**Hand-over after visit: university radiation protection service**

The service reads personal dosimeter badges for its hospitals by hand. It wants an enclosed SCARA robot cell that takes badges from a magazine, puts them one at a time into an optical reader, and sorts them into a pass drawer and a reject drawer. Its training workshop will look after the cells. Partner services want the same, so plan for ten a year.

- **Badge:** 57 x 27 x 10 mm, rigid, 20 g.
- **Reader:** theirs, already approved. 182 wide, 350 deep, 229 high, 15 kg, 230 V 100 W. A slide comes 60 mm out of its front; the badge nest on it is loaded from above. The reader must go back to the same place after servicing.
- **One loading:** at least 200 badges, then unattended. Either drawer may have to take them all.
- **Handling:** at most 10 s a badge, besides the reading itself.
- **Arm:** carries 3 kg at reduced speed, for lessons with other tools.
- **Space:** 1,000 wide by 1,400 deep with everything shut, under a 2,300 ceiling.
- **Mass:** 220 kg at most, the limit of their stair trolley.
- **Storage:** 20 kg of badge boxes in the bottom.
- **Supply:** 230 V from a 16 A socket, 1,300 W running. Air at 5 bar is on the wall.
- **People:** staff and students walk past all day. They should see the badges move, and nobody may reach a moving arm. Stop circuit to ISO 13849-1, category 3.
- **Repair:** the workshop has a saw, a lathe, a mill and drills. Trainees must be able to open the arm and change any motor, gear or belt from a catalogue. A sealed arm that goes back to its maker won't do.
- **Cost:** aim at €40,000 a cell without the reader, with no more than €5,000 of one-off tooling for the whole series.

The designer's answer:

**1. Fifty short stacks within one arm's reach.** Two hundred badges in one pile would stand 2 m high. I use stacks of five, in two fields of 25: 250 badges. Stacks of ten would halve the plate but need 50 mm more lift. Links of 225 and 175 mm reach 400 mm, and an elbow range of 141° leaves a dead radius of 142 mm. The furthest cell is 383 mm from the shoulder and the nearest 148 mm. The reader stands behind, on the left. In front, even against the side wall, it would cover two of one field's four columns and leave 180 badges.

**2. Pins instead of pockets.** Pockets 50 mm deep would each need milled relief for the fingers. 244 turned pins, 5 mm thick, leave that room open. The badge has 29 mm for its 27 mm width and 58 mm for its 57 mm length. Tilted, it measures 28.8 mm across its corners (√(27² + 10²)), so it still passes.

**3. The lowest badge sets the arm's height.** Gripping it takes 149.4 mm of the 150 mm stroke, with the arm's foot 122.4 mm above the deck. The 0.6 mm to spare is tight, so the pedestal's height matters. The rolled plates under arm and badges can be off by more than that together, so the column must be milled to suit their measured thickness. A dowel and a diamond pin in each joint from deck to arm bring a repaired arm back to its place.

**4. An arm that trainees can open.** Motors, strain wave gears, belts and the ball screw spline are catalogue parts in our own housings.

- *Shoulder:* 200 W motor, 80:1 gear. The stretched arm has about 0.66 kg m² (mostly 5 kg at 0.315 m, 2.4 kg at 0.11 m, 0.8 kg at 0.4 m); rotor and wave generator add about 0.37. Stopping from 370°/s in 0.1 s takes 1.03 x 65 = 67 N m, against 74 N m peak. If the elbow brakes the same way at once, it would take about 81 N m, so that stop lasts about 0.11 s. With 3 kg at half speed it takes 49 N m.
- *Elbow:* 100 W, 80:1. About 0.2 kg m² x 65 = 13 N m, against 18 N m rated. When both joints brake together it sees about 27 N m, against 43 N m peak.
- *Lift:* 100 W, 40 to 48 teeth, 16 mm lead. 1 m/s needs 4,500 rpm of the motor's 5,000. Quill, tool and 3 kg weigh about 37 N, against 83 N rated. The brake holds 0.32 x 1.2 x 2π / 0.016 = 151 N, as long as the shaft doesn't turn. The roll axis has no brake, so with the power off its friction must hold 37 x 0.016 / 2π = 0.09 N m, or a 3 kg load screws itself down. The roll motor therefore needs a brake like the lift's, freed by the same button so that the zero can still be set by hand. It makes the motor 20 mm longer, so the lift's amplifier, which it would strike, must move, and the room under the forearm's cover has to be checked.
- *Roll:* 100 W through two belt stages, 11.2:1. One stage from 18 teeth would need a 193 mm pulley in a 92 mm arm. With a badge, the motor's own rotor is most of the load and needs well under 1 N m, against 3 N m rated.

With 3 kg the stretched arm tips the shoulder bearing with 33 N m, to be confirmed with the gear's supplier.

**5. Lift and roll on one hollow shaft.** A separate slide would need its own guide and leave the hoses outside to wind up. Here two 4 mm air tubes and the sensor lead run down the 11 mm bore.

**6. Fingers that fit between neighbours.** The jaws open to 31 mm and close on the badge with 11 N each. An open finger's outer face is 18.5 mm from the stack's middle. The next badge begins at 19.5 mm even when pushed over, which sets the 34 mm row pitch.

**7. Walls that hold the arm in.** The arm's range reaches past the doors, and its software limit isn't safety-rated, so the guards must contain it. Polycarbonate panes, 5 mm thick, sit in the slots of 40 x 40 aluminium profile. Welded steel tube would need a separate seat for every pane, hinge and panel. Four guard locks keep the doors bolted while the arm has power. Swung at full speed from the shoulder, the stretched arm brings ½ x 0.66 x 6.5² = 14 J. I estimate 1,800 N on a bolt that holds 2,500 N. With the elbow at full speed too it is about 24 J, or some 1,800 x √(24 / 14) = 2,400 N, which leaves little margin. A 3 kg load at that speed, which only software forbids, moves at 6.5 x (0.4 + 0.175) = 3.74 m/s and adds ½ x 3 x 3.74² = 21 J. That makes 45 J, or some 3,200 N, and the bolt would fail. The doors need locks with a higher holding force, to be set by an impact test that includes the 3 kg load. The arm can also strike the panes in the doors and the fixed sides, which sit only 10 mm deep in their slots. That they stay there isn't shown: they belong in the same test, and need clamped edges if they spring out.

**8. A stop that doesn't trust the controller.** A two-channel relay has the axes braked at once. After 0.2 s it removes motor torque and drops two contactors in series; 2 s later the doors may unlock. A hand could come up through a drop chute, so both drawers are switched too. It could also come up behind the drawers from the open storage bay, so a fixed 1.9 mm sheet closes the bay's top from the front rail to the rear one. Flat, it would sag some 16 mm between them and open a gap along each side, so its sides are folded up 25 mm. Only the stop button's leads pass it, through a grommet.

**9. Mains stays out of the arm.** A 1,000 W converter in a closed steel box behind the drawers feeds the arm with 48 V. The drives' 47 A peak is 2.3 kW, or about 10 A at the socket before losses.

**10. Leads kept out of reach.** Power leads climb a lidded duct on the rear rails and run forward under the roof. The data leads hang beside it, clamped at both ends. An arched conduit joins base and forearm.

**11. Drawers for a whole run.** Two hundred badges are 3 litres solid, perhaps 6 heaped; each box holds 24. The 400 mm travel brings the heap under the chute out past the front.

**12. Aluminium where mass counts.** The 12.7 mm deck weighs 23 kg. In steel it would weigh 68 kg and take the cell past 220 kg.

**Making, at ten a year**

The tooling limit rules out dies and moulds.

- Frame and doors: sawn profile, drilled and tapped in jigs.
- Panels, deck, pedestal plates, drawers, brackets and fingers: laser-cut, folded where needed.
- Links, neck, nut and motor plates, and blocks: milled 6061.
- Arm base: sand-cast A356, then milled. From solid it would start as a 13 kg block, for a shell with 5 mm walls. It is drafted 1°.
- Covers: printed in PETG; the housing over the supply board in flame-retardant ABS.
- Pins, motor flange, stop tube and countershaft: turned.
- Bought: drives, gears, screw spline, gripper, locks, slides, screens and controls.

**Assembly and service**

1. Stand the posts, slide the rails down them and fit feet and shelf.
2. Add drawer bay with the sheet beneath it, deck rails, side walls and rear pane, loading slot nuts before the ends close.
3. Wire the control box on the bench and slide it in from behind.
4. Fit apron, drawers, deck, pedestal and magazine; press the reader against its three fixed blocks.
5. Build the arm on the bench, bolt it down and fit the tool.
6. Hang the other panels, doors and roof.
7. Close the fingers in the setting gauge between the two fields to zero all four axes, then teach the places.

To change the lift belt or the second roll belt, the lift drive comes out of the forearm as one unit. The first roll belt lies under the belt guard.

**Check against the brief**

- 200 badges: met, 250.
- Either drawer takes all: met by volume; even a full load of 250 badges weighs 49 N, against 50 N allowed. How they heap is to be tested.
- 10 s handling: planned moves add up to 7.3 s as far as the drop, and the swing back to the magazine comes on top; to be tested. That is for the top badge of a stack and the pass drawer. The moves for the lowest badge, and for the reject drawer, where the elbow must fold the other way, still have to be planned.
- 3 kg at reduced speed: not yet met. The drives suffice on paper, but with the power off only friction keeps the load up until the roll motor has its brake. To be tested, also with the power off.
- Reader returns to its place: three fixed contacts; to be tested.
- Floor space: met, about 875 wide over regulator, hose and handle, and about 1,260 deep from stop button to hanging mains lead.
- Ceiling: met, 2,008 with the signal tower on the roof.
- 220 kg: estimated at 195 without the reader, about 210 with it; to be weighed.
- 20 kg in the bottom: met if spread out; the shelf sags about 11 mm, at some 20 N/mm² against a yield of at least 160.
- 1,300 W: rated outputs add up to 1,270 W before losses, so a fully loaded converter would take the cell past the limit. The four motors are rated at only 500 W together, which makes 770 W before losses; to be tested. If the cell draws more than 1,300 W, the drives must be slowed.
- 16 A socket and 5 bar air: met on paper. The drives' peak and the other 270 W take (47 x 48 + 270) / 230 = 11 A before losses, and at 5 bar the jaws press with 22 N together on a badge of 0.2 N.
- Badges in view: met, glazed on all four sides.
- No reach to a moving arm: not yet met. Stop circuit to category 3: laid out for it. Both are to be tested, including door and pane impact and the sheet over the storage bay. The circuit's diagnostic coverage and its measures against common-cause failure must be worked out as well. If braking by the drives fails, the arm coasts for about 0.5 s, and the drawers have no locks. Both drawers need guard locks like the doors'. Where these sit, what carries their strikers on the drawers and how their leads run must still be worked out, within the 10 kg left under the mass limit.
- Repair from catalogues: met for motors, gears and belts.
- €40,000 and €5,000: not costed. Stock profile, laser-cut sheet, printed covers and a single casting pattern serve them.

One more point is open: a full-speed lift overrun at the top puts an estimated 6.8 kN on a screw rated at about 7.2 kN static. The force has to be measured in overruns at rising speed. Unless it proves clearly lower, the 5 mm buffer on the lower collar must be made thicker before release, and the 6 mm gap it sits in longer. After any such crash the zero must be checked in the gauge, and the quill moved by hand over its whole stroke to feel for dents in the screw.

The model that follows doesn't yet have the roll brake, the stronger door locks or the drawer locks. No cell may be released until all three are in.

design.py (build123d, millimetres) builds the pieces and their assembly, and ends with product, the parts list, where each made piece names the folder of its shop programs. Its other words: bodies: what moves as one, the first standing still; joins: how the copies of a body hold; joints: a tree, each at 0 in the pose drawn; stops: copies that meet at the end of a range; couples: gears, screws, belts and cables; cables: drawn only; order: each copy with the way it comes from, and how far; show: about six seconds of the product at work; carries: the load of its use; yearly: how many are made in a year; spec: the ratings, loads, sizes and flows of such a product; drives: what moves each axis; tools: tool points with their payload; tolerances: datums, sizes and fits that matter, by piece. Part 1 of 6:

FILE: design.py
"""Dosimeter reading cell: a glazed cabinet with a four-axis SCARA arm, a pin magazine, a reader and two sorting drawers."""
import functools
import math
from collections import Counter, namedtuple

from build123d import *


ADD, CUT = Mode.ADD, Mode.SUBTRACT
UP, DOWN, RIGHT, LEFT, BACK, FRONT = (0, 0, 1), (0, 0, -1), (1, 0, 0), (-1, 0, 0), (0, 1, 0), (0, -1, 0)
PITCH = {3: 0.5, 4: 0.7, 5: 0.8, 6: 1.0, 8: 1.25, 12: 1.75}  # ISO 261 coarse
CLEAR = {3: 3.4, 4: 4.5, 5: 5.5, 6: 6.6, 8: 9}  # ISO 273 medium
SINK = {3: 6.5, 4: 8, 5: 10, 6: 11, 8: 15}  # counterbores for ISO 4762
LEAD_IN, POINT_ANGLE, FIT = 0.5, 140, 0.03

# ---- Cabinet: 40 x 40 profile with 8 mm slots
PROFILE, SLOT, LIP, SLOT_FLOOR, SLOT_ROOM, CORE, KEY_HOLE = 40, 8.2, 4, 7.75, 20, 6.8, 7
HALF = PROFILE / 2
WIDTH, DEPTH, HEIGHT, FOOT_H = 780, 1080, 1830, 70
SPAN_X, SPAN_Y = WIDTH - 2 * PROFILE, DEPTH - 2 * PROFILE
POST_X, FRONT_Y, MID_Y, REAR_Y = WIDTH / 2 - HALF, HALF, DEPTH / 2, DEPTH - HALF
SHELF_Z, DRAWER_Z, DECK_Z, HEAD_Z, TOP_Z = FOOT_H + HALF, 520, 875, 1530, HEIGHT - HALF
BEARER_Z, SILL_Z = 660, DECK_Z + PROFILE
JOIST_Y = (200, 440, 860)  # rails under the deck
CROSS_Y = JOIST_Y[2]  # a rail between the drawers' bearers, which carries the control box
END_THREAD, FOOT_THREAD = 24, 34
GLAZED_H, MULLION_L, SILL_L = TOP_Z - DECK_Z - PROFILE, DECK_Z - DRAWER_Z - PROFILE, (SPAN_Y - PROFILE) / 2
FOOT_D, FOOT_PLATE_T = 96, 4.76

# ---- Doors and panes
HINGE_GAP, LOCK_GAP, END_GAP, END_CAP_T = 2, 4, 4, 2
MEETING_GAP = 8  # lets the front doors' inner corners pass when both swing at once
DOORS = {"Front door": (SPAN_X / 2 - HINGE_GAP - MEETING_GAP / 2, HEAD_Z - DECK_Z - PROFILE - 2 * END_GAP), "Side door": (SILL_L - HINGE_GAP - LOCK_GAP, GLAZED_H - 2 * END_GAP)}
HINGE_END, HINGE_H, HINGE_T, HINGE_HOLES, HINGE_LEAF = 67, 48, 7, 30, 32
HANDLE_HOLES, HANDLE_L, HANDLE_W, HANDLE_H, HANDLE_FOOT = 117, 137, 26, 38, 8
SWITCH_Z, SWITCH_HOLES, SWITCH_L, SWITCH_T, SWITCH_FOOT, STRIKER_T = 966, 54, 72, 24, 5, 12
FRONT_SWITCH_X = 70
BOLT_W, BOLT_T, BOLT_TRAVEL, BOLT_PLAY, SWITCH_NOSE = 10, 5, 10, (1.5, 0.5), 33  # each switch bolts its door
CATCH_D, CATCH_T, CATCH_AT = 12, 4, (0, PROFILE + LOCK_GAP)  # the magnet in each switch's arm keeps the unbolted door on its stop
PANE_T, PANE_IN, GASKET_LIP = 5, 10, 3
OPENINGS = {kind: (wide - 2 * PROFILE, high - 2 * PROFILE) for kind, (wide, high) in DOORS.items()} | {"Side": (SILL_L, GLAZED_H - PROFILE), "Rear": (SPAN_X, GLAZED_H - PROFILE)}
APRON_Z = 792
STRIP_L = {"post": APRON_Z - FOOT_H - 1, "leg": DRAWER_Z - HALF - FOOT_H - 1, "rail": SPAN_X - 1, "mullion": APRON_Z - DRAWER_Z - HALF - 1, "side rail": SPAN_Y - 1,
           "hinge end": HINGE_END - HINGE_H / 2 - 1, "handle middle": HANDLE_HOLES - HANDLE_W}
for kind, (wide, high) in DOORS.items():
    STRIP_L |= {f"{kind.lower()} rail": wide - 2 * PROFILE - 1, f"{kind.lower()} hinge": high - 2 * HINGE_END - HINGE_H - 1, f"{kind.lower()} handle": (high - HANDLE_L) / 2 - 1}

# ---- Panels; screw places are (across, up) as seen from outside
PANEL_T = 1.9
HEADER_Z, SKIRT_Z, DECK_UNDER = HEAD_Z - HALF, DRAWER_Z - HALF, DECK_Z + HALF
FASCIA_SCREWS = [(x, z) for x in (-POST_X, -POST_X / 3, POST_X / 3, POST_X) for z in (HEAD_Z, TOP_Z)] + [(-POST_X, (HEAD_Z + TOP_Z) / 2)]
APRON_SCREWS, APRON_END_W, APRON_END_DROP = [(0, DECK_Z), (0, APRON_Z + 24)], 35, 4  # in the middle, and through a strip over each end
POST_Y = DEPTH / 2 - HALF
SKIRT_SIDE_SCREWS = [(y, z) for y in (-POST_Y, POST_Y) for z in (DRAWER_Z + PROFILE, DECK_Z - PROFILE)] + [(0, BEARER_Z)]
BACK_SEAM, BACK_GAP = -262, 2  # the back is a fixed strip with the mains inlet, and the control box's cover
SKIRT_BACK_SCREWS = [(-POST_X, z) for z in (DRAWER_Z + PROFILE, DECK_Z - PROFILE)] + [(BACK_SEAM - HALF, z) for z in (DRAWER_Z, DECK_Z)]
CONTROL_COVER_SCREWS = [(POST_X, z) for z in (DRAWER_Z + PROFILE, DECK_Z - PROFILE)] + [(x, z) for x in (BACK_SEAM + HALF, 64) for z in (DRAWER_Z, DECK_Z)]
COVER_VENT, COVER_VENTS = (100, 4), [(x, z + 10 * k) for x in (-170, -30, 110, 250) for z in (560, 800) for k in range(5)]  # too narrow for a finger
SHELF_SCREWS = [(x, y) for x in (-183, 183) for y in (FRONT_Y, REAR_Y)] + [(x, y) for x in (-POST_X, POST_X) for y in (175, DEPTH - 175)]
BAY_SCREWS = [(-200, FRONT_Y), (320, FRONT_Y), (-320, REAR_Y), (320, REAR_Y)]  # the sheet that closes the storage bay's top
BAY_WAY, BAY_WAY_D, BAY_RETURN, BAY_NOTCH = (0, 90), 20, 25, (-262, 37)  # the stop button's leads pass it, and its front edge leaves room for their conduit
ROOF_SCREWS = [(x, y) for x in (-POST_X, POST_X) for y in (175, DEPTH - 175)] + [(0, FRONT_Y), (0, REAR_Y)]
MONITOR_AT, MONITOR_W, MONITOR_H, MONITOR_T, VESA = (-140, 1668), 372, 226, 40, 75  # VESA 75, M4
MONITOR_LEAD, MONITOR_LEAD_D = (-226, 1566), 30
PANEL_AT, PANEL_W, PANEL_H, PANEL_BEZEL, PANEL_CUT = (220, 1663), 214, 158, 7, (198, 142)
PANEL_CLIPS = [(s * (PANEL_CUT[0] / 2 - 1), z, 90 - 90 * s) for s in (-1, 1) for z in (-40, 40)] \
    + [(x, s * (PANEL_CUT[1] / 2 - 1), 90 * s) for x, s in ((-50, 1), (50, 1), (0, -1))]  # place and turn of its seven mounting clips
TOWER_AT, TOWER_D, TOWER_FOOT, TOWER_LENS, TOWER_RING, TOWER_CAP = (-312, 62), 48, 26, 26, 12, 48
TOWER_SCREWS = [(-14, 0), (14, 0)]
STOP_AT, STOP_W, STOP_BASE, STOP_LID = (-303, 857), 68, 34, 24
STOP_SCREWS = [(-24, -22), (24, -22)]
ISOLATOR_AT, INLET_AT, ISOLATOR_SCREWS = (-305, 805), (-328, 740), [(-24, 0), (24, 0)]
AIR_INLET_AT, VALVE_AT = (-140, 720), (-80, 785)  # on the left skirt, away from the mains; the valve vents into the room behind the drawers
REGULATOR_AT = (AIR_INLET_AT[0], 585)  # outside, where it is read, set and drained
PORTS = {"LAN port": ((-220, 815), (11.9, 8.3, 14)), "USB port": ((-175, 815), (12.5, 5.1, 9))}  # place on the left skirt, and the mouth of an RJ45 and a USB type A socket
PORT_OUT, PORT_IN = 12, 24
EARTH_AT = {"Fascia": (-290, 1740), "Skirt back": (-305, 690), "Control cover": (-225, 690), "Skirt side": (0, 720), "Control box": (-325, 720), "Deck": (-30, 780),
            "joist": (170, JOIST_Y[2] - HALF), "Rear plate": (-28, 48)}
LUG_T, LUG_L, CLIP_RISE = 1.5, 13, 13

# ---- The leads to the header rise in a duct on the rear rails, out of the arm's reach, and run forward under the roof
RISER_X, RISER_W, RISER_WALL, RISER_Z, RISER_LID_Z = -30, 30, 2, (909, HEIGHT - 1), (965, 1775)
LOOP_EAR, LOOP_T = 18, 2.5  # a loop clamp's screw stands beside its loop
DECK_LOOPS, ROOF_LOOPS = [(RISER_X, 950), (66, 970)], [(RISER_X, y) for y in (950, 585, 220)]

# ---- Drawers
DRAWER_X, FRONT_W, FRONT_Z, FRONT_T, FRONT_OUT, DRAWER_HANDLE_Z = 185, 338, (546, 809), 4.76, 8, 781
SLIDE_L, SLIDE_H, SLIDE_T, SLIDE_TRAVEL, SLIDE_FIX, SLIDE_TAPS = 550, 45, 12.7, 400, (50, 275, 500), (90, 330)  # the heap under the chute comes out past the apron
BOX_W, BOX_L, BOX_Z, BOX_H, BOX_T = SPAN_X / 2 - HALF - 2 * SLIDE_T, 420, 556, 190, 1.52
BOX_Y = FRONT_T - FRONT_OUT
END_T, END_RETURN, END_SCREW_Y, END_SCREW_Z, DRAWER_SENSOR_Y = 2.66, 30, 20, (590, 725), 395

# ---- Deck, magazine, pedestal, reader
DECK_T, DECK_W, DECK_L = 12.7, SPAN_X - 4, SPAN_Y - 4
DECK_TOP = DECK_UNDER + DECK_T
DECK_SCREWS = [(x, y) for x in (-325, 325) for y in JOIST_Y]
DROP_AT, DROP_W, DROP_L = [(-DRAWER_X, 368), (DRAWER_X, 368)], 76, 50
CHUTE_H, CHUTE_T, CHUTE_TAB, CHUTE_SCREWS = 120, 1.21, 22, 24
CABLE_HOLE, CABLE_HOLE_D = (40, 795), 70
BADGE_L, BADGE_W, BADGE_T, STACK, BITE = 57, 27, 10, 5, 5  # the badge, how many lie in a cell, and how deep the fingers take it
PIN_D, PIN_L, PIN_Y, ROW_PITCH, CELL_PITCH = 5, 49, 92, 34, 63  # the rows stand further apart than a tilted badge is wide
PIN_TIP_D, PIN_TIP_L = 2, 6  # a cone leads the badge in
COLUMN_ROWS = (5, 6, 7, 7)  # two fields of 25 cells, whose inner columns end short of the arm's dead zone
SHANK_D, SHANK_L, PIN_HOLE = 4.79, 10, 25.4 * 3 / 16
CELLS = [(s * column * CELL_PITCH, PIN_Y + (row + 0.5) * ROW_PITCH) for s in (-1, 1) for column, rows in enumerate(COLUMN_ROWS, 1) for row in range(rows)]
CELL_PINS = [(sx * CELL_PITCH / i, sy * ROW_PITCH / j) for i, j in ((6, 2), (2, 4)) for sx in (-1, 1) for sy in (-1, 1)]  # two along each side of a badge
PINS = sorted({(x + dx, y + dy) for x, y in CELLS for dx, dy in CELL_PINS})
MAGAZINE_W, MAGAZINE_Y, MAGAZINE_T, MAGAZINE_NOTCH = 624, (60, 337), 19.05, (216, 44)
MAGAZINE_SCREWS = [(x, y) for x in (-300, 300) for y in (85, 310)]
DOWEL_D, DOWEL_L, DOWEL_Z, PRESS = 6, 20, 2, 0.02
MAGAZINE_DOWELS, DOWEL_SLOT = [(-300, 150), (300, 150)], 10  # one dowel in a hole, one in a slot
GAUGE_AT, GAUGE_W, GAUGE_H, GAUGE_FLOOR, GAUGE_PLAY, GAUGE_SINK = (0, 150), 44, 10, 6, 0.2, 3.5  # the arm's zero, between the two fields
GAUGE_PINS, GAUGE_PIN_OUT, GAUGE_SCREWS = [(0, s * (BADGE_W - DOWEL_D) / 2) for s in (-1, 1)], 12, [(-14, 0), (14, 0)]  # two dowels as wide as a badge
ARM_AT, PEDESTAL_T, COLUMN_W, COLUMN_H = (14, 385), 12.7, 114.3, 97
COLUMN_SCREWS = [(x, y) for x in (-40, 40) for y in (-40, 40)]
SOLE_W, SOLE_L = 180, 180
SOLE_SCREWS = [(x, y) for x in (-80, 80) for y in (-75, 75)]
SOLE_DOWELS, COLUMN_DOWELS, FOOT_DOWELS = ([(0, -y), (0, y)] for y in (75, 48, 60))  # a round and a diamond pin in each joint from deck to arm
ARM_Z = DECK_TOP + 2 * PEDESTAL_T + COLUMN_H
READER_AT, READER_W, READER_L, READER_H, READER_FEET = (-192, 480), 182, 350, 229, 8
TRAY_X, TRAY_W, TRAY_Z, TRAY_H, TRAY_OUT, TRAY_RECESS, NEST_Y = -13, 94, 70, 31, 60, 14, -30
TRAY_TRAVEL = TRAY_OUT + TRAY_RECESS  # the slide goes in to the back of the recess over it, and shuts the badge in the dark
NEST_PLAY, NEST_LEAD = 1.5, 2
# Screws in three blocks press the reader against three others: two along its left side, near the corners, and one in front
BLOCK_L, BLOCK_W, BLOCK_H, BLOCK_HOLES, BLOCK_GAP, BLOCK_END, THRUST_Z, THRUST_L = 44, 14, 22, 26, 3, 30, 15, 25
STOP_BLOCKS, CLAMP_BLOCKS = ([(READER_AT[0] + s * ((READER_W + BLOCK_W) / 2 + gap), READER_AT[1] + y, 90) for y in (BLOCK_END, READER_L - BLOCK_END)]
                             + [(READER_AT[0], READER_AT[1] + READER_L / 2 + s * ((READER_L + BLOCK_W) / 2 + gap), 180)] for s, gap in ((-1, 0), (1, BLOCK_GAP)))

# ---- Controls, in a closed steel box behind the drawers; places on its wall are (across, up) as seen from behind
CONTROL_T, CONTROL_W, CONTROL_Y, CONTROL_Z = 1.52, SPAN_X - 4, (CROSS_Y + HALF, DEPTH - 2), (DRAWER_Z + HALF, DECK_Z - HALF - 4)
CONTROL_WALL_SCREWS, CONTROL_FLOOR_SCREWS = [(-320, BEARER_Z), (320, BEARER_Z)], [(x, REAR_Y) for x in (-290, 0, 290)]
DIN_Z, DIN_L, MODULE_H = 730, 560, 90
DIN_SCREWS = [(-250, DIN_Z), (250, DIN_Z)]
DUCT_AWAY, DUCT_L, DUCT_W, DUCT_DEEP, DUCT_WALL, DUCT_SLOT, DUCT_SLOTS = 98, 520, 40, 60, 1.5, 8, range(-250, 251, 20)  # mains below the rail, 24 V and data above
ENTRY_AT, ENTRY_D = {-1: (-305, 595), 1: (-305, 808)}, 60
SPLIT_AT, SPLIT_WINDOW, SPLIT_SIZE, SPLIT_FOOT = (314, 765), (24, 86), (48, 116, 12), 5  # the data leads pass a window with their plugs on, and two half frames close round them
SPLIT_WAYS, SPLIT_WAY_D, SPLIT_SCREWS = [(0, 13 * (k - 2.5)) for k in range(6)], 5.2, [(15, -51), (15, 51)]
MODULES = {"Breaker": ([-240], 36, 70), "Terminal block": ([-190], 60, 45), "Contactor": ([-136, -86], 45, 86), "Control supply": ([-36], 50, 115), "Safety relay": ([18], 45, 114),
           "Branch fuses": ([60], 36, 90), "Signal terminals": ([100], 40, 45), "PLC": ([177], 110, 75), "Ethernet switch": ([256], 45, 80)}  # places on the rail, width, depth
UNITS = {"Computer": (180, 180, 45, 100), "Gripper valve": (24, 80, 36, 60), "Drive converter": (218, 105, 64, 70), "Air regulator": (50, 110, 50, 90)}  # sizes, and pitch of its two screws
ON_FLOOR = {"Computer": (-140, 975), "Drive converter": (130, 985)}

# ---- Arm. x runs along each link; heights count from the foot
LINK_1, LINK_2, STROKE = 225, 175, 150
J1_RANGE, J2_RANGE, J4_RANGE, J1_POSE, J2_POSE = 132, 141, 360, 7, 83
FOOT_W, FOOT_T, SPOT_FACE, FOOT_HOLES = 140, 14, 1.5, 120  # four M8 on a 120 square
FOOT_BOLTS = [(x, y) for x in (-FOOT_HOLES / 2, FOOT_HOLES / 2) for y in (-FOOT_HOLES / 2, FOOT_HOLES / 2)]
BASE_R, BASE_TOP, BASE_REAR, DRAFT = 51.5, 162, -145, 1
BASE_WALL, BASE_DECK, BASE_RIB, MOTOR_WAY = 5, 14, 12, 62
REAR_SCREWS = [(y, z) for y in (-44, 44) for z in (20, 85, 140)]
REAR_T, REAR_W, REAR_AIR = 2.28, 98, [(4, 46), (22, 46)]
POWER_SOCKET, POWER_SOCKET_OUT, SIGNAL_SOCKET, SOCKET_OUT = (-19, 23), 26, (20, 22), 18  # M25 and M16: neither plug fits the other's socket
Gear = namedtuple("Gear", "d circle inner inner_circle bore ring high ratio")  # housed strain wave gears
GEAR_20, GEAR_17 = Gear(90, 84, 70, 62, 52, 17, 33, 80), Gear(80, 74, 60, 54, 44, 17, 29, 80)
Motor = namedtuple("Motor", "side pilot circle flange shaft out long brake", defaults=(0,))  # servo motors with 60 and 40 mm flanges
MOTOR_200, MOTOR_100, MOTOR_BRAKE = Motor(60, 50, 70, 6.5, 11, 30, 85), Motor(40, 30, 46, 5, 8, 25, 78), Motor(40, 30, 46, 5, 8, 25, 98, 20)
ENCODER_L, PILOT_H = 16, 2.5
SHAFT_SEAL_D, SHAFT_SEAL_T = 22, 7  # DIN 3760, in the J1 motor's face, on which the gear's grease lies
FLANGE_Z, FLANGE_T, FLANGE_SPIGOT, FLANGE_D, FLANGE_RIM = 160, 6, 2.5, 96, 3
J1_GEAR_Z = FLANGE_Z + FLANGE_T
ARM1_Z, ARM1_R, ARM1_EDGE = (184, 227), (50, 43), 3
ARM1_WEB, ARM1_WALL, CAP_T, CAP_SEAT = 8, 5, 1.52, 2
SHOULDER_CAP, ELBOW_CAP = (69, 86, 77), (62, 78, 70)  # pocket, seat, screw circle
Pad = namedtuple("Pad", "long high t seat screw pitch")  # urethane buffers, met just past the ranges of J1 and J2
SHOULDER_PAD, ELBOW_PAD, OVERRUN = Pad(40, 30, 16, 4, 4, 18), Pad(24, 14, 10, 3.5, 3, 12), 3
STOP_R, STOP_LUG_T, STOP_LUG_H = (44, 70), 10, 16  # the elbow's lugs, milled on both links
NECK_TOP, NECK_W, NECK_WAY, NECK_WAY_D, NECK_PAD_Y = 232, 96, -122, 25, 29
NECK_SCREWS = [(-128, -26), (-128, 26), (-101, 0)]
FLOOR_T, HOUSING_R, HOUSING_TOP, HOUSING_SLOPE, SHELL, SHELL_EDGE = 4.76, (50, 45), 408, 60, 2.4, 10
HOUSING_Z, HOUSING_RIM = NECK_TOP + FLOOR_T, 237
ARM2_Z, ARM2_R, COVER_TOP = (245, 291), (50, 46), 411
COVER_ROWS = [(ARM2_Z[1], 48.5, 219.5, 44.5), (308, 48, 217, 43.5), (325, 47.5, 213, 42.5), (341, 47, 206, 41), (355, 46.5, 196, 39.5), (366, 46, 183, 38.5),
              (375, 45.5, 168, 38), (384, 45, 153, 38), (393, 44.5, 138, 38), (402, 43.5, 124, 37.5), (408, 41, 110, 36), (COVER_TOP, 36, 94, 31)]  # z, rear radius, tip, nose radius
COVER_SCREWS, COVER_SEAT, QUILL_BOSS, COVER_TURN = [(LINK_2, -40.5), (LINK_2, 40.5)], 4.2, 378, 45
COVER_WALL = 1.8
ARM2_FLOOR, ARM2_SHELF, ARM2_WALL, ARM2_NOSE, SHELF_X, J2_GEAR_Z = 252, 260, 4, 36.5, 41, 249
PILLAR_Z, PILLAR_R, PILLARS = 288, 6, [(x, y) for x in (92, 142) for y in (-35, 35)]
PLATE_DOWELS, PLATE_DOWEL_D, PLATE_DOWEL_L = [(133, -35.5), (133, 35.5)], 4, 12  # they hold the screw nut in line with the spline nut
J4_MOTOR_X, J3_MOTOR_X, COUNTER_X = 63, 106, 111
MOTOR_PLATE, MOTOR_PLATE_SCREWS, EAR, NUT_PLATE_T, TENSION = (40, 52, 6), 34, 7, 7, 4
BLOCK_EARS, KEY_WAY = (EAR, 30), 6.5  # the roll belt's tensioning screws, and the holes in the nut plate that reach them
BELT_PITCH, BELT_T, GROOVE_D, GROOVE_DEPTH, GROOVE_LIP = 3, 1.3, 2, 1.2, 0.3  # GT3 3M
J3_TEETH, J4_FIRST, J4_SECOND = (40, 48), (18, 56), (20, 72)
J4_FIRST_Z, J4_SECOND_Z, J3_BELT_Z = 234, 259.6, 277.5  # lower edges of the belts
J4_FIRST_W, J4_SECOND_W, J3_BELT_W = 6, 15, 9
QUILL_D, QUILL_BORE, QUILL_LEAD, QUILL_Z, COLLAR_D, COLLAR_H = 16, 11, 16, (178, 556), 30, 12
QUILL_FLAT = 1  # the flat clocks the tool
BUFFER_D, BUFFER_T = 26, 5  # the lower collar's buffer takes an overrun at full speed against the spline nut, inside the belt guard's boss
LANDING_T = 10  # the upper collar's buffer gives 3.5 to an overrun at full speed, and the stop tube stands above the cover
QUILL_BUSH = (9.2, 14, 1.5, 8)  # bore, flange, its thickness, and sleeve
NUT_D, NUT_FLANGE, NUT_CIRCLE, NUT_INNER, NUT_INNER_CIRCLE = 48, 64, 56, 36, 27  # ball screw spline 1616
SPLINE_NUT_Z, SCREW_NUT_Z, SPLINE_FLANGE_T, SCREW_FLANGE_T = (220, 260), (286, 326), 5, 6  # both flanges lie on top of their seats, so that the shaft goes in with its nuts on
ROLL_PULLEY_H, LIFT_PULLEY_H, PULLEY_SEAT, PULLEY_WEB = 16.5, 11.5, 1.5, 8
STOP_TUBE_D, STOP_TUBE_WAIST, STOP_TUBE_FOOT_H, STOP_TUBE_KNEE, LIFT_OVERRUN = 24, 44, 18, 334, 2
BEARING_608, BEARING_GAP, TIGHT = (8, 22, 7), 2, 0.008
COUNTER_Z, COUNTER_SHAFT, COUNTER_BOSS = 242.5, (233.5, 275), 28
GUARD_Z, GUARD_BOSS, GUARD_BOSS_D, GUARD_WALL, GUARD_SINK, GUARD_SCREWS = 230, 216.5, 46, 2.1, 4.8, [(146, -26), (146, 26)]
BRACKET_T, FITTING_D, FITTING_H, FITTING_THREAD = 2.28, 38, 30, 25
HARNESS_X, HARNESS_Y, HARNESS_FEET, COVER_TOP_SCREWS = (-20, 70), -26, [(-9.5, -35.5), (9.5, -35.5)], [(28, -12), (64, 2)]
AIR_PORTS, TOOL_SOCKET = [(40, -6), (52, -6)], (46, 12)
UNION_NUT_H = 3
BRAKE_BUTTON, BRAKE_BUTTON_IN = (62, 14), 14
POWER_X, POWER_Y, POWER_FEET, HOUSING_SCREWS, LAMP_AT = (-104, 18), 34, [(-60, 20), (-20, 20)], [(-28, 14), (-62, 0)], (-38, -8)
SHUNT_AT, SHUNT_SIZE, SHUNT_EAR, SHUNT_HOLES = (-42, 285), (52, 26, 24), 3.5, 62  # on the steel bracket, away from the shell
FLOOR_VENT, FLOOR_VENTS = (44, 4.8), [(-45, y) for y in range(-34, 3, 12)]
BOARD_T, STANDOFF = 1.6, 8
CLINCH = {3: (4.2, 6.3, 1.5), 4: (5.4, 7.9, 2)}  # self-clinching nuts: hole, body, height
CONTROL_BOARD, CONTROL_AT, DRIVE_BOARD, DRIVE_AT = (72, 88), (0, 102), (84, 58), (-54, 355)
BOARD_EDGE, PLUG_H, POWER_PLUG_H = 4.5, 9, 16
CONTROL_PLUGS = {"stop": (-4, -35), "PLC": (18, -35), "lamp": (-18, 33), "J1": (-29, 0), "forearm": (0, 33), "tool": (19.5, 33)}
DRIVE_PLUGS = {"48 V": (0, -2), "J1": (-36, -2), "forearm": (36, -2)}
FUSE_X, FUSE_Y, FUSE_PEG = 17, 14, 2.4  # two blade fuse holders, each with a peg

# ---- Tool; heights count from the arm's foot, with the quill up
CLAMP_Z, CLAMP_W, CLAMP_Y, SLIT, CLAMP_SCREW_Y = (180, 202), 32, (-19, 16), 3.5, -13
STEM_W, STEM_Y, STEM_Z, TOE_W, TOE_H = 26, 8.2, 96, 10, 6
GRIPPER_W, GRIPPER_Z, GRIPPER_SCREWS = 23, (110, 148), [(-7.5, 130), (7.5, 130)]
JAW_X, JAW_TRAVEL, JAW_Z, FINGER_W, FINGER_T, FINGER_Z, FINGER_SCREWS = (9.5, 15.5), 3, 96, 8, 3.04, (51, 109.5), (99.5, 106)  # the jaws open 4 wider than the badge, and close 2 past it
FINGER_BEVEL, FINGER_BEVEL_ANGLE = 2, 30
SENSOR_SIZE, SENSOR_Z, SENSOR_SCREWS = (25, 18, 44), 112, (118, 150)
PAD_Z, PINION_D = FINGER_Z[0] + BITE, 4


# ================================================================ Features
Drilled = namedtuple("Drilled", "at way d depth kind through pitch", defaults=("drill", True, 0))
Flange = namedtuple("Flange", "side high span holes", defaults=((),))  # high: to the tip from the base's underside, negative if it folds down; holes: (along, high, d)
Tray = namedtuple("Tray", "t x y flanges holes taps notches", defaults=((), (), ()))  # a folded sheet: x and y are its outside sizes
SIDES = {"+x": (1, 0), "-x": (-1, 0), "+y": (0, 1), "-y": (0, -1)}


def circle_of(d, count, start=0, centre=(0, 0)):
    return [(centre[0] + d / 2 * math.cos(a), centre[1] + d / 2 * math.sin(a)) for a in (math.radians(start + 360 * k / count) for k in range(count))]


def moved(points, by):
    return [(x + by[0], y + by[1]) for x, y in points]


def pair(x, y):
    return [(x, -y), (x, y)]


def mirrored(side):
    """One side of an outline, and its image across the x axis."""
    return side + [(x, -y, *r) for x, y, *r in side[::-1]]


def drilled(points, z, way, d, depth, kind="drill", through=True, pitch=0):
    return [Drilled((x, y, z), way, d, depth, kind, through, pitch) for x, y in points]


def tapped(points, z, way, d, depth, through=False):
    return drilled(points, z, way, d, depth, "tap", through)


def reamed(points, z, way, d, depth, through=True):
    return drilled(points, z, way, d, depth, "ream", through)


def counterbored(points, z, way, d, depth, sink):
    return drilled(points, z, way, CLEAR[d], depth) + drilled(points, z, way, SINK[d], sink, "sink", False)


def first_drill(hole):
    """Diameter and full-diameter depth of the drill that opens a hole, before its tap or reamer."""
    if hole.kind == "tap":
        pitch = hole.pitch or PITCH[hole.d]
        return round(hole.d - pitch + 0.01, 1), hole.depth + (0 if hole.through else 3 * pitch)
    if hole.kind == "ream":
        return round(hole.d - (0.2 if hole.d < 13 else 0.5), 1), hole.depth + (0 if hole.through else 1)
    return hole.d, hole.depth


def drill(holes):
    """Cuts holes into the part that is being built. Threads are plain, at the major diameter."""
    tools = []
    for hole in holes:
        plane = Plane(hole.at, z_dir=hole.way)
        tools.append(Solid.make_cylinder(hole.d / 2, hole.depth, plane))
        if not hole.through and hole.kind != "sink":
            d, depth = first_drill(hole)
            tip = depth + d / 2 / math.tan(math.radians(POINT_ANGLE / 2))
            half = Face(Wire.make_polygon([(0, 0, hole.depth / 2), (d / 2, 0, hole.depth / 2), (d / 2, 0, depth), (0, 0, tip)]))
            tools.append(Solid.revolve(half, 360, Axis.Z).moved(Location(plane)))
    add(tools, mode=CUT)


def threads(holes):
    """The tapped holes of a bought unit."""
    return [{"male": False, "d": h.d, "pitch": h.pitch or PITCH[h.d], "from": list(h.at), "to": list(Vector(h.at) + Vector(h.way) * h.depth)} for h in holes if h.kind == "tap"]


def stud(d, pitch, z0, z1):
    return [{"male": True, "d": d, "pitch": pitch, "from": [0, 0, z0], "to": [0, 0, z1]}]


def disc(d, z0, z1, at=((0, 0),), mode=ADD, plane=Plane.XY):
    with BuildSketch(plane.offset(z0), mode=Mode.PRIVATE) as round_face:
        with Locations(*at):
            Circle(d / 2)
    extrude(round_face.sketch, z1 - z0, dir=plane.z_dir, mode=mode)


def block(x0, x1, y0, y1, z0, z1, r=0, mode=ADD, plane=Plane.XY):
    with BuildSketch(plane.offset(z0), mode=Mode.PRIVATE) as face:
        with Locations(((x0 + x1) / 2, (y0 + y1) / 2)):
            RectangleRounded(abs(x1 - x0), abs(y1 - y0), r) if r else Rectangle(abs(x1 - x0), abs(y1 - y0))
    extrude(face.sketch, z1 - z0, dir=plane.z_dir, mode=mode)


def prism(sketch, z0, z1, mode=ADD, plane=Plane.XY):
    extrude(sketch.moved(Location(plane.offset(z0))), z1 - z0, dir=plane.z_dir, mode=mode)


def outline(points):
    """A polygon; a third number rounds that corner."""
    face = Face(Wire.make_polygon([Vector(p[0], p[1]) for p in points]))
    for x, y, r in (p for p in points if len(p) > 2 and p[2]):
        face = face.fillet_2d(r, [face.vertices().sort_by_distance((x, y, 0))[0]])
    return Sketch([face if face.normal_at().Z > 0 else -face])


def turned(points, mode=ADD, at=(0, 0)):
    """Revolves (radius, z) points about an upright axis."""
    revolve(outline(points).moved(Pos(*at) * Location(Plane.XZ)), Axis((*at, 0), UP), mode=mode)


def lead_in(d, z, way, at=(0, 0)):
    """Chamfers the mouth of a bore that opens toward way (1 up, -1 down)."""
    turned([(0, z), (d / 2 + LEAD_IN, z), (d / 2, z - way * LEAD_IN), (0, z - way * LEAD_IN)], CUT, at)


def link_shape(x0, r0, x1, r1):
    """Two circles on the x axis and the tangents between them."""
    s = (r0 - r1) / (x1 - x0)
    c = math.sqrt(1 - s * s)
    a, b, d, e = (x0 + r0 * s, r0 * c), (x1 + r1 * s, r1 * c), (x1 + r1 * s, -r1 * c), (x0 + r0 * s, -r0 * c)
    return Sketch([Face(Wire([Edge.make_three_point_arc(a, (x0 - r0, 0), e), Edge.make_line(e, d), Edge.make_three_point_arc(d, (x1 + r1, 0), b), Edge.make_line(b, a)]))])


def nose_shape(r, rear):
    """A round nose about the origin, with straight flanks back to a square end."""
    return Sketch([Face(Wire([Edge.make_three_point_arc((0, -r), (r, 0), (0, r)), Edge.make_line((0, r), (rear, r)), Edge.make_line((rear, r), (rear, -r)), Edge.make_line((rear, -r), (0, -r))]))])


def flange_plane(tray, flange):
    """x runs outward from the flange's outer face, y is the base's z, and z runs along the bend."""
    nx, ny = SIDES[flange.side]
    edge = (tray.x if nx else tray.y)[nx + ny > 0]
    return Plane((edge * abs(nx), edge * abs(ny), 0), x_dir=(nx, ny, 0), z_dir=(ny, -nx, 0))


def flat_base(tray):
    """x0, x1, y0, y1 of what stays flat; bends have an inside radius of one thickness."""
    inset = {f.side: 2 * tray.t for f in tray.flanges}
    return tray.x[0] + inset.get("-x", 0), tray.x[1] - inset.get("+x", 0), tray.y[0] + inset.get("-y", 0), tray.y[1] - inset.get("+y", 0)


def folded(tray):
    t = tray.t
    with BuildPart() as sheet:
        block(*flat_base(tray), 0, t)
        for notch in tray.notches:
            prism(outline(notch), 0, t, CUT)
        for flange in tray.flanges:
            plane = flange_plane(tray, flange)
            way = sum(tuple(plane.z_dir))
            under, over = (0, t) if flange.high > 0 else (t, 0)
            section = outline([(-3 * t, under), (0, under, 2 * t), (0, flange.high), (-t, flange.high), (-t, over, t), (-3 * t, over)])
            prism(section, *sorted(way * s for s in flange.span), plane=plane)
            if flange.holes:
                drill([Drilled(tuple(plane.from_local_coords((0, high, way * along))), tuple(-plane.x_dir), d, t) for along, high, d in flange.holes])
        if tray.holes or tray.taps:
            drill([Drilled((x, y, 0), UP, d, t) for x, y, d in tray.holes] + list(tray.taps))
    return sheet.part


def flat_piece(x0, x1, y0, y1, t, holes=(), windows=(), r=1, taps=()):
    """A cut sheet. holes: (x, y, d); windows: (x, y, wide, high, radius)."""
    with BuildPart() as sheet:
        with BuildSketch():
            with Locations(((x0 + x1) / 2, (y0 + y1) / 2)):
                RectangleRounded(x1 - x0, y1 - y0, r)
            for x, y, d in holes:
                with Locations((x, y)):
                    Circle(d / 2, mode=CUT)
            for x, y, wide, high, corner in windows:
                with Locations((x, y)):
                    RectangleRounded(wide, high, corner, mode=CUT)
        extrude(amount=t)
        if taps:
            drill(taps)
    return sheet.part


def sized(points, d):
    return [(x, y, d) for x, y in points]


# ================================================================ Profiles
def quarter_turns(points):
    return [[(x, y), (-y, x), (-x, -y), (y, -x)][k] for k in range(4) for x, y in points]


RIB, SKIN, CORNER = 1.4, 1.8, 2.5
SLOT_SIDE = [(HALF, SLOT / 2), (HALF - LIP, SLOT / 2), (HALF - LIP, SLOT_ROOM / 2), (SLOT_ROOM / 2 + RIB, SLOT_ROOM / 2), (SLOT_FLOOR, SLOT_FLOOR - RIB)]
PROFILE_CORNER = [(HALF - CORNER + CORNER * math.cos(k * math.pi / 6), HALF - CORNER + CORNER * math.sin(k * math.pi / 6)) for k in range(4)]
PROFILE_OUTLINE = quarter_turns([(x, -y) for x, y in SLOT_SIDE] + SLOT_SIDE[::-1] + PROFILE_CORNER)
VOID = (SLOT_ROOM / 2 + SKIN, HALF - SKIN)
PROFILE_VOIDS = [[(sx * VOID[i], sy * VOID[j]) for i, j in ((0, 0), (1, 0), (1, 1), (0, 1))] for sx in (-1, 1) for sy in (-1, 1)]
Member = namedtuple("Member", "long across_x across_y ends", defaults=((), (), (8, 8)))  # key holes along its x and y, and the thread in each end
POST_LEVELS = [z - FOOT_H for z in (SHELF_Z, DECK_Z, SILL_Z, TOP_Z)]
MEMBERS = {
    "post": Member(HEIGHT - FOOT_H, POST_LEVELS + [DRAWER_Z - FOOT_H, HEAD_Z - FOOT_H], POST_LEVELS + [BEARER_Z - FOOT_H], (12, 0)),
    "cross_rail": Member(SPAN_X),
    "drawer_rail": Member(SPAN_X, [SPAN_X / 2]),
    "side_rail": Member(SPAN_Y),
    "side_bearer": Member(SPAN_Y, (), [CROSS_Y - PROFILE]),
    "centre_bearer": Member(CROSS_Y - HALF - PROFILE),
    "deck_rail": Member(SPAN_Y, [SPAN_Y / 2], [y - PROFILE for y in JOIST_Y]),
    "top_rail": Member(SPAN_Y, [SPAN_Y / 2]),
    "mullion": Member(MULLION_L, (), [BEARER_Z - DRAWER_Z - HALF]),
    "mid_post": Member(GLAZED_H, [SWITCH_Z - DECK_UNDER]),  # a key reaches the side door's lock through it, to release it without power
    "sill": Member(SILL_L, ends=(8, 0)),
    "front_door_stile": Member(DOORS["Front door"][1], [HALF, DOORS["Front door"][1] - HALF], (), (0, 0)),
    "side_door_stile": Member(DOORS["Side door"][1], [HALF, DOORS["Side door"][1] - HALF], (), (0, 0)),
    "front_door_rail": Member(OPENINGS["Front door"][0]),
    "side_door_rail": Member(OPENINGS["Side door"][0]),
}


def member_holes(member):
    holes = [Drilled((SLOT_FLOOR, 0, z), LEFT, KEY_HOLE, 2 * SLOT_FLOOR) for z in member.across_x]
    holes += [Drilled((0, SLOT_FLOOR, z), FRONT, KEY_HOLE, 2 * SLOT_FLOOR) for z in member.across_y]
    for d, z, way in zip(member.ends, (0, member.long), (UP, DOWN)):
        holes += tapped([(0, 0)], z, way, d, END_THREAD if d == 8 else FOOT_THREAD) if d else []
    return holes


def slotted(member):
    with BuildPart() as profile:
        with BuildSketch():
            add(outline(PROFILE_OUTLINE))
            for void in PROFILE_VOIDS:
                add(outline(void), mode=CUT)
            Circle(CORE / 2, mode=CUT)
        extrude(amount=member.long)
        drill(member_holes(member))
    return profile.part


def make_post():
    return slotted(MEMBERS["post"])


def make_cross_rail():
    return slotted(MEMBERS["cross_rail"])


def make_drawer_rail():
    return slotted(MEMBERS["drawer_rail"])


def make_side_rail():
    return slotted(MEMBERS["side_rail"])


def make_side_bearer():
    return slotted(MEMBERS["side_bearer"])


def make_centre_bearer():
    return slotted(MEMBERS["centre_bearer"])


def make_deck_rail():
    return slotted(MEMBERS["deck_rail"])


def make_top_rail():
    return slotted(MEMBERS["top_rail"])


def make_mullion():
    return slotted(MEMBERS["mullion"])


def make_mid_post():
    return slotted(MEMBERS["mid_post"])


def make_sill():
    return slotted(MEMBERS["sill"])


def make_front_door_stile():
    return slotted(MEMBERS["front_door_stile"])


def make_side_door_stile():
    return slotted(MEMBERS["side_door_stile"])


def make_front_door_rail():
    return slotted(MEMBERS["front_door_rail"])


def make_side_door_rail():
    return slotted(MEMBERS["side_door_rail"])


STRIP_HALF = [(SLOT / 2 - 0.05, 0), (SLOT / 2 - 0.05, -LIP - 0.05), (SLOT / 2 + 0.4, -LIP - 0.05), (SLOT / 2 + 0.4, -LIP - 0.4), (SLOT / 2 - 0.3, -LIP - 2), (SLOT / 2 - 1.05, -LIP - 2), (SLOT / 2 - 1.05, -1)]
STRIP_OUTLINE = STRIP_HALF + [(-x, y) for x, y in STRIP_HALF[::-1]]


def slot_cover(long):
    with BuildPart() as strip:
        prism(outline(STRIP_OUTLINE), -long / 2, long / 2)
    return strip.part


def make_slot_cover_post():
    return slot_cover(STRIP_L["post"])


def make_slot_cover_leg():
    return slot_cover(STRIP_L["leg"])


def make_slot_cover_rail():
    return slot_cover(STRIP_L["rail"])


def make_slot_cover_mullion():
    return slot_cover(STRIP_L["mullion"])


def make_slot_cover_side_rail():
    return slot_cover(STRIP_L["side rail"])


def make_slot_cover_hinge_end():
    return slot_cover(STRIP_L["hinge end"])


def make_slot_cover_handle_middle():
    return slot_cover(STRIP_L["handle middle"])


def make_slot_cover_front_door_rail():
    return slot_cover(STRIP_L["front door rail"])


def make_slot_cover_front_door_hinge():
    return slot_cover(STRIP_L["front door hinge"])


def make_slot_cover_front_door_handle():
    return slot_cover(STRIP_L["front door handle"])


def make_slot_cover_side_door_rail():
    return slot_cover(STRIP_L["side door rail"])


def make_slot_cover_side_door_hinge():
    return slot_cover(STRIP_L["side door hinge"])


def make_slot_cover_side_door_handle():
    return slot_cover(STRIP_L["side door handle"])


RISER_HALF, RISER_GROOVE, LID_T = RISER_W / 2, (RISER_W - 11, RISER_W - 8), 1.2
RISER_OUTLINE, RISER_LID_OUTLINE = (half + [(-x, y) for x, y in half[::-1]] for half in (
    [(RISER_HALF, 0), (RISER_HALF, RISER_GROOVE[0]), (RISER_HALF - 0.7, RISER_GROOVE[0]), (RISER_HALF - 0.7, RISER_GROOVE[1]), (RISER_HALF, RISER_GROOVE[1]), (RISER_HALF, RISER_W),
     (RISER_HALF - RISER_WALL, RISER_W), (RISER_HALF - RISER_WALL, RISER_WALL)],
    [(RISER_HALF + 0.05, RISER_W), (RISER_HALF + 0.05, RISER_GROOVE[1] - 0.05), (RISER_HALF - 0.45, RISER_GROOVE[1] - 0.05), (RISER_HALF - 0.45, RISER_GROOVE[1] - 0.6), (RISER_HALF + 0.2, RISER_GROOVE[0] + 0.5),
     (RISER_HALF + LID_T, RISER_GROOVE[0] + 0.5), (RISER_HALF + LID_T, RISER_W + LID_T)]))
RISER_HOLES = [Drilled((0, 0, z), BACK, CLEAR[5], RISER_WALL) for z in (SILL_Z, TOP_Z)]


def make_loom_duct():  # y points out from the rails
    with BuildPart() as duct:
        prism(outline(RISER_OUTLINE), *RISER_Z)
        drill(RISER_HOLES)
    return duct.part


def make_loom_duct_lid():  # the leads come in under its lower end, and leave over its upper end
    with BuildPart() as lid:
        prism(outline(RISER_LID_OUTLINE), *RISER_LID_Z)
    return lid.part


# ================================================================ Panes and panels
def pane(wide, high):
    return flat_piece(-wide / 2 - PANE_IN, wide / 2 + PANE_IN, -high / 2 - PANE_IN, high / 2 + PANE_IN, PANE_T)


def gasket(wide, high):
    """A U-section strip run round a pane, as it lies squeezed in the slot."""
    with BuildPart() as strip:
        for grow, half, mode in ((HALF - SLOT_FLOOR, SLOT / 2, ADD), (PANE_IN, PANE_T / 2, CUT), (-GASKET_LIP, SLOT / 2, CUT)):
            block(-wide / 2 - grow, wide / 2 + grow, -high / 2 - grow, high / 2 + grow, PANE_T / 2 - half, PANE_T / 2 + half, 1, mode)
    return strip.part


def make_front_door_pane():
    return pane(*OPENINGS["Front door"])


def make_side_door_pane():
    return pane(*OPENINGS["Side door"])


def make_side_pane():
    return pane(*OPENINGS["Side"])


def make_rear_pane():
    return pane(*OPENINGS["Rear"])


def make_fascia():
    holes = sized(FASCIA_SCREWS, CLEAR[5]) + sized(moved(VESA_HOLES, MONITOR_AT), CLEAR[4]) + [(*MONITOR_LEAD, MONITOR_LEAD_D), (*EARTH_AT["Fascia"], CLEAR[5])]
    return flat_piece(-WIDTH / 2, WIDTH / 2, HEADER_Z, HEIGHT, PANEL_T, holes, [(*PANEL_AT, *PANEL_CUT, 1)])


def make_apron():
    holes = [hole for x in (-POST_X, 0, POST_X) for hole in sized(moved(APRON_SCREWS, (x, 0)), CLEAR[5])]
    return flat_piece(-WIDTH / 2, WIDTH / 2, APRON_Z, DECK_UNDER, PANEL_T, holes + sized(moved(STOP_SCREWS, STOP_AT), CLEAR[4]))


def make_apron_end():
    return flat_piece(HALF - APRON_END_W, HALF, APRON_Z, DECK_UNDER - APRON_END_DROP, PANEL_T, sized(APRON_SCREWS, CLEAR[5]))


def side_skirt(holes=()):
    return flat_piece(-DEPTH / 2, DEPTH / 2, SKIRT_Z, DECK_UNDER, PANEL_T, [*sized(SKIRT_SIDE_SCREWS + [EARTH_AT["Skirt side"]], CLEAR[5]), *holes])


def make_skirt_side():
    return side_skirt()


def unit_screws(name):
    return pair(0, UNITS[name][3] / 2)


def make_service_skirt():  # the left side, with the air and the computer's ports
    holes = sized(moved(unit_screws("Air regulator"), REGULATOR_AT) + moved(unit_screws("Gripper valve"), VALVE_AT), CLEAR[4])
    return side_skirt(holes + [(*AIR_INLET_AT, 16.3)] + [(*at, FITTING_THREAD + 0.3) for at, _ in PORTS.values()])


def make_skirt_back():
    holes = sized(SKIRT_BACK_SCREWS + [EARTH_AT["Skirt back"]], CLEAR[5]) + sized(moved(ISOLATOR_SCREWS, ISOLATOR_AT), CLEAR[4])
    return flat_piece(-WIDTH / 2, BACK_SEAM, SKIRT_Z, DECK_UNDER, PANEL_T, holes + [(*ISOLATOR_AT, 34), (*INLET_AT, 16.3)])


def make_control_cover():  # it comes off with a key, and carries nothing but its earth lead
    return flat_piece(BACK_SEAM + BACK_GAP, WIDTH / 2, SKIRT_Z, DECK_UNDER, PANEL_T, sized(CONTROL_COVER_SCREWS + [EARTH_AT["Control cover"]], CLEAR[5]), [(*at, *COVER_VENT, 1.5) for at in COVER_VENTS])


def make_roof():
    holes = sized(ROOF_SCREWS + moved(ROOF_LOOPS, (LOOP_EAR, 0)), CLEAR[5]) + sized(moved(TOWER_SCREWS, TOWER_AT), CLEAR[4]) + [(*TOWER_AT, 12)]
    return flat_piece(-WIDTH / 2, WIDTH / 2, 0, DEPTH, PANEL_T, holes)


def make_shelf():
    with BuildPart() as shelf:
        with BuildSketch():
            with Locations((0, MID_Y)):
                Rectangle(WIDTH, SPAN_Y - 2)
                Rectangle(SPAN_X - 2, DEPTH)
            with Locations(*SHELF_SCREWS):
                Circle(CLEAR[5] / 2, mode=CUT)
        extrude(amount=PANEL_T)
    return shelf.part


def make_foot_plate():
    return flat_piece(-HALF, HALF, -HALF, HALF, FOOT_PLATE_T, [(0, 0, 12.5)], r=3)


CONTROL_DEEP, CONTROL_CORNER = CONTROL_Y[1] - CONTROL_Y[0], 2 * CONTROL_T + 0.2
CONTROL_ACROSS, CONTROL_UP = (CONTROL_CORNER - CONTROL_W / 2, CONTROL_W / 2 - CONTROL_CORNER), (CONTROL_Z[0] + CONTROL_CORNER, CONTROL_Z[1] - CONTROL_CORNER)
CONTROL_FLOOR_HOLES = sized(CONTROL_FLOOR_SCREWS, CLEAR[5]) + [hole for name, at in ON_FLOOR.items() for hole in sized(moved(unit_screws(name), at), CLEAR[4])]

SPLIT_FIX = moved([(s * x, y) for x, y in SPLIT_SCREWS for s in (-1, 1)], SPLIT_AT)
CONTROL_BOX = Tray(CONTROL_T, (-CONTROL_W / 2, CONTROL_W / 2), CONTROL_Z, [
    Flange("-x", CONTROL_DEEP, CONTROL_UP), Flange("+x", CONTROL_DEEP, CONTROL_UP), Flange("+y", CONTROL_DEEP, CONTROL_ACROSS),
    Flange("-y", CONTROL_DEEP, CONTROL_ACROSS, [(-x, y - CONTROL_Y[0], d) for x, y, d in CONTROL_FLOOR_HOLES])],
    sized(CONTROL_WALL_SCREWS + [EARTH_AT["Control box"]], CLEAR[5]) + sized(ENTRY_AT.values(), ENTRY_D), drilled(DIN_SCREWS + SPLIT_FIX, 0, UP, CLINCH[4][0], CONTROL_T),
    [moved([(sx * SPLIT_WINDOW[0] / 2, sy * SPLIT_WINDOW[1] / 2) for sx, sy in ((1, 1), (-1, 1), (-1, -1), (1, -1))], SPLIT_AT)])


def make_control_box():
    return folded(CONTROL_BOX)


BAY_EDGE = PROFILE + 2
BAY_COVER = Tray(PANEL_T, (1 - WIDTH / 2, WIDTH / 2 - 1), (4, DEPTH - 4), [Flange(side, BAY_RETURN, (BAY_EDGE, DEPTH - BAY_EDGE)) for side in ("-x", "+x")],
                 sized(BAY_SCREWS, CLEAR[5]) + [(0, FRONT_Y, CLEAR[8]), (*BAY_WAY, BAY_WAY_D)], (),  # a key reaches the mullion's screw through the hole in front
                 [[(s * (SPAN_X / 2 - 2), y), (s * WIDTH, y), (s * WIDTH, y + BAY_EDGE), (s * (SPAN_X / 2 - 2), y + BAY_EDGE)] for s in (-1, 1) for y in (0, DEPTH - BAY_EDGE)]
                 + [[(-WIDTH, 0), (BAY_NOTCH[0], 0), BAY_NOTCH, (-WIDTH, BAY_NOTCH[1])]])


def make_bay_cover():
    return folded(BAY_COVER)


# ================================================================ Drawers and chutes
HANDLE_SCREWS = [(-HANDLE_HOLES / 2, 0), (HANDLE_HOLES / 2, 0)]
VESA_HOLES = [(x, y) for x in (-VESA / 2, VESA / 2) for y in (-VESA / 2, VESA / 2)]
BOX_SIDE_HOLES = [(y, BEARER_Z - BOX_Z, CLEAR[4]) for y in SLIDE_TAPS] + [(BOX_Y + END_SCREW_Y, z - BOX_Z, CLEAR[4]) for z in END_SCREW_Z]
BOX_ACROSS, BOX_ALONG = (-BOX_W / 2 + 2 * BOX_T + 0.5, BOX_W / 2 - 2 * BOX_T - 0.5), (BOX_Y, BOX_Y + BOX_L - 2 * BOX_T - 0.5)
DRAWER_BOX = Tray(BOX_T, (-BOX_W / 2, BOX_W / 2), (BOX_Y, BOX_Y + BOX_L), [
    Flange("-x", BOX_H, BOX_ALONG, BOX_SIDE_HOLES), Flange("+x", BOX_H, BOX_ALONG, BOX_SIDE_HOLES), Flange("+y", BOX_H, BOX_ACROSS)])
END_Z = (BOX_Z + 2 * BOX_T + 0.5, APRON_Z - 2)
DRAWER_END = Tray(END_T, (BOX_T - BOX_W / 2, BOX_W / 2 - BOX_T), END_Z, [Flange(side, END_RETURN, END_Z, [(z, END_SCREW_Y, CLEAR[4]) for z in END_SCREW_Z]) for side in ("-x", "+x")],
                  sized(moved(HANDLE_SCREWS, (0, DRAWER_HANDLE_Z)), CLEAR[6]))  # takes the handle's pull into the box's sides
CHUTE_HALF = DROP_W / 2 + CHUTE_T + 1
CHUTE = Tray(CHUTE_T, (-CHUTE_HALF, CHUTE_HALF), (-CHUTE_H, 0), [
    Flange("+y", -CHUTE_TAB, (-CHUTE_HALF + 4, CHUTE_HALF - 4), [(s * CHUTE_SCREWS, -CHUTE_TAB + 8, CLEAR[4]) for s in (-1, 1)]),
    Flange("-x", DROP_L, (-CHUTE_H, -4)), Flange("+x", DROP_L, (-CHUTE_H, -4))])
CHUTE_Y = DROP_L / 2 + CHUTE_T + 1
CHUTE_FIX = [(s * CHUTE_SCREWS, CHUTE_Y + CHUTE_TAB - 8) for s in (-1, 1)]


def make_drawer_box():
    return folded(DRAWER_BOX)


def make_drawer_end():
    return folded(DRAWER_END)


def make_drawer_front():
    return flat_piece(-FRONT_W / 2, FRONT_W / 2, *FRONT_Z, FRONT_T, sized(moved(HANDLE_SCREWS, (0, DRAWER_HANDLE_Z)), CLEAR[6]), r=9)


def make_drop_chute():
    return folded(CHUTE)


# ================================================================ Deck, magazine, pedestal
def on_deck(points):
    """Places in the arm's own directions, as they fall on the deck: the arm faces the doors."""
    return [(ARM_AT[0] + y, ARM_AT[1] - x) for x, y in points]


BLOCK_SCREWS = [(-BLOCK_HOLES / 2, 0), (BLOCK_HOLES / 2, 0)]
DECK_HOLES = (drilled(DECK_SCREWS, DECK_T, DOWN, CLEAR[8], DECK_T) + tapped(on_deck(SOLE_SCREWS), DECK_T, DOWN, 8, DECK_T, True)
              + tapped(MAGAZINE_SCREWS, DECK_T, DOWN, 6, DECK_T, True) + reamed(MAGAZINE_DOWELS + on_deck(SOLE_DOWELS), DECK_T, DOWN, DOWEL_D - PRESS, DECK_T)
              + tapped([at for x, y, turn in STOP_BLOCKS + CLAMP_BLOCKS for at in circle_of(BLOCK_HOLES, 2, turn, (x, y))] + [EARTH_AT["Deck"]] + moved(DECK_LOOPS, (LOOP_EAR, 0)), DECK_T, DOWN, 5, DECK_T, True)
              + tapped([p for at in DROP_AT for p in moved(CHUTE_FIX, at)], DECK_T, DOWN, 4, DECK_T, True))


def make_deck():
    return flat_piece(-DECK_W / 2, DECK_W / 2, MID_Y - DECK_L / 2, MID_Y + DECK_L / 2, DECK_T, [(*CABLE_HOLE, CABLE_HOLE_D)], [(*at, DROP_W, DROP_L, 8) for at in DROP_AT], 4, DECK_HOLES)


MAGAZINE_HOLES = (reamed(PINS, MAGAZINE_T, DOWN, PIN_HOLE, MAGAZINE_T) + counterbored(MAGAZINE_SCREWS, MAGAZINE_T, DOWN, 6, MAGAZINE_T, 6.5)
                  + reamed(MAGAZINE_DOWELS[:1], MAGAZINE_T, DOWN, DOWEL_D + FIT, MAGAZINE_T)
                  + reamed(moved(GAUGE_PINS, GAUGE_AT), MAGAZINE_T, DOWN, DOWEL_D - PRESS, MAGAZINE_T) + tapped(moved(GAUGE_SCREWS, GAUGE_AT), MAGAZINE_T, DOWN, 5, 10))


def make_magazine_plate():
    windows = [(*MAGAZINE_DOWELS[1], DOWEL_SLOT, DOWEL_D + 2 * FIT, 2.5), (0, MAGAZINE_Y[1], MAGAZINE_NOTCH[0], 2 * MAGAZINE_NOTCH[1], 6)]
    return flat_piece(-MAGAZINE_W / 2, MAGAZINE_W / 2, *MAGAZINE_Y, MAGAZINE_T, [], windows, 6, MAGAZINE_HOLES)


def make_magazine_pin():
    with BuildPart() as pin:
        turned([(0, -SHANK_L), (SHANK_D / 2 - LEAD_IN, -SHANK_L), (SHANK_D / 2, LEAD_IN - SHANK_L), (SHANK_D / 2, 0), (PIN_D / 2, 0), (PIN_D / 2, PIN_L - PIN_TIP_L), (PIN_TIP_D / 2, PIN_L), (0, PIN_L)])
    return pin.part


GAUGE_HOLES = counterbored(GAUGE_SCREWS, GAUGE_H, DOWN, 5, GAUGE_H, GAUGE_SINK) + reamed(GAUGE_PINS[:1], GAUGE_FLOOR, DOWN, DOWEL_D + FIT, GAUGE_FLOOR)


def make_setting_gauge():
    """The fingers stand on its channel's floor, lie against one wall and close on the two dowels, which fixes all four axes."""
    half, channel = GAUGE_W / 2, (FINGER_W + GAUGE_PLAY) / 2
    with BuildPart() as gauge:
        block(-half, half, -half, half, 0, GAUGE_H, 3)
        block(-channel, channel, -half, half, GAUGE_FLOOR, GAUGE_H, mode=CUT)
        with BuildSketch():
            with Locations(GAUGE_PINS[1]):
                RectangleRounded(DOWEL_D + 2 * FIT, DOWEL_SLOT, 2.5)
        extrude(amount=GAUGE_FLOOR, mode=CUT)
        drill(GAUGE_HOLES)
    return gauge.part


DOWEL_DEPTH = DOWEL_Z + DOWEL_L - PEDESTAL_T + 1.5
SOLE_HOLES = (drilled(SOLE_SCREWS, 0, UP, CLEAR[8], PEDESTAL_T) + counterbored(COLUMN_SCREWS, 0, UP, 8, PEDESTAL_T, 8.5)
              + reamed(SOLE_DOWELS, 0, UP, DOWEL_D + FIT, PEDESTAL_T) + reamed(COLUMN_DOWELS, 0, UP, DOWEL_D - PRESS, PEDESTAL_T))
COLUMN_HOLES = [hole for end in ((COLUMN_H, DOWN), (0, UP)) for hole in tapped(COLUMN_SCREWS, *end, 8, 18) + reamed(COLUMN_DOWELS, *end, DOWEL_D + FIT, DOWEL_DEPTH, False)]
SADDLE_HOLES = (tapped(FOOT_BOLTS, PEDESTAL_T, DOWN, 8, PEDESTAL_T, True) + counterbored(COLUMN_SCREWS, PEDESTAL_T, DOWN, 8, PEDESTAL_T, 8.5)
                + reamed(COLUMN_DOWELS + FOOT_DOWELS, PEDESTAL_T, DOWN, DOWEL_D - PRESS, PEDESTAL_T))


def make_pedestal_sole():
    return flat_piece(-SOLE_L / 2, SOLE_L / 2, -SOLE_W / 2, SOLE_W / 2, PEDESTAL_T, r=4, taps=SOLE_HOLES)
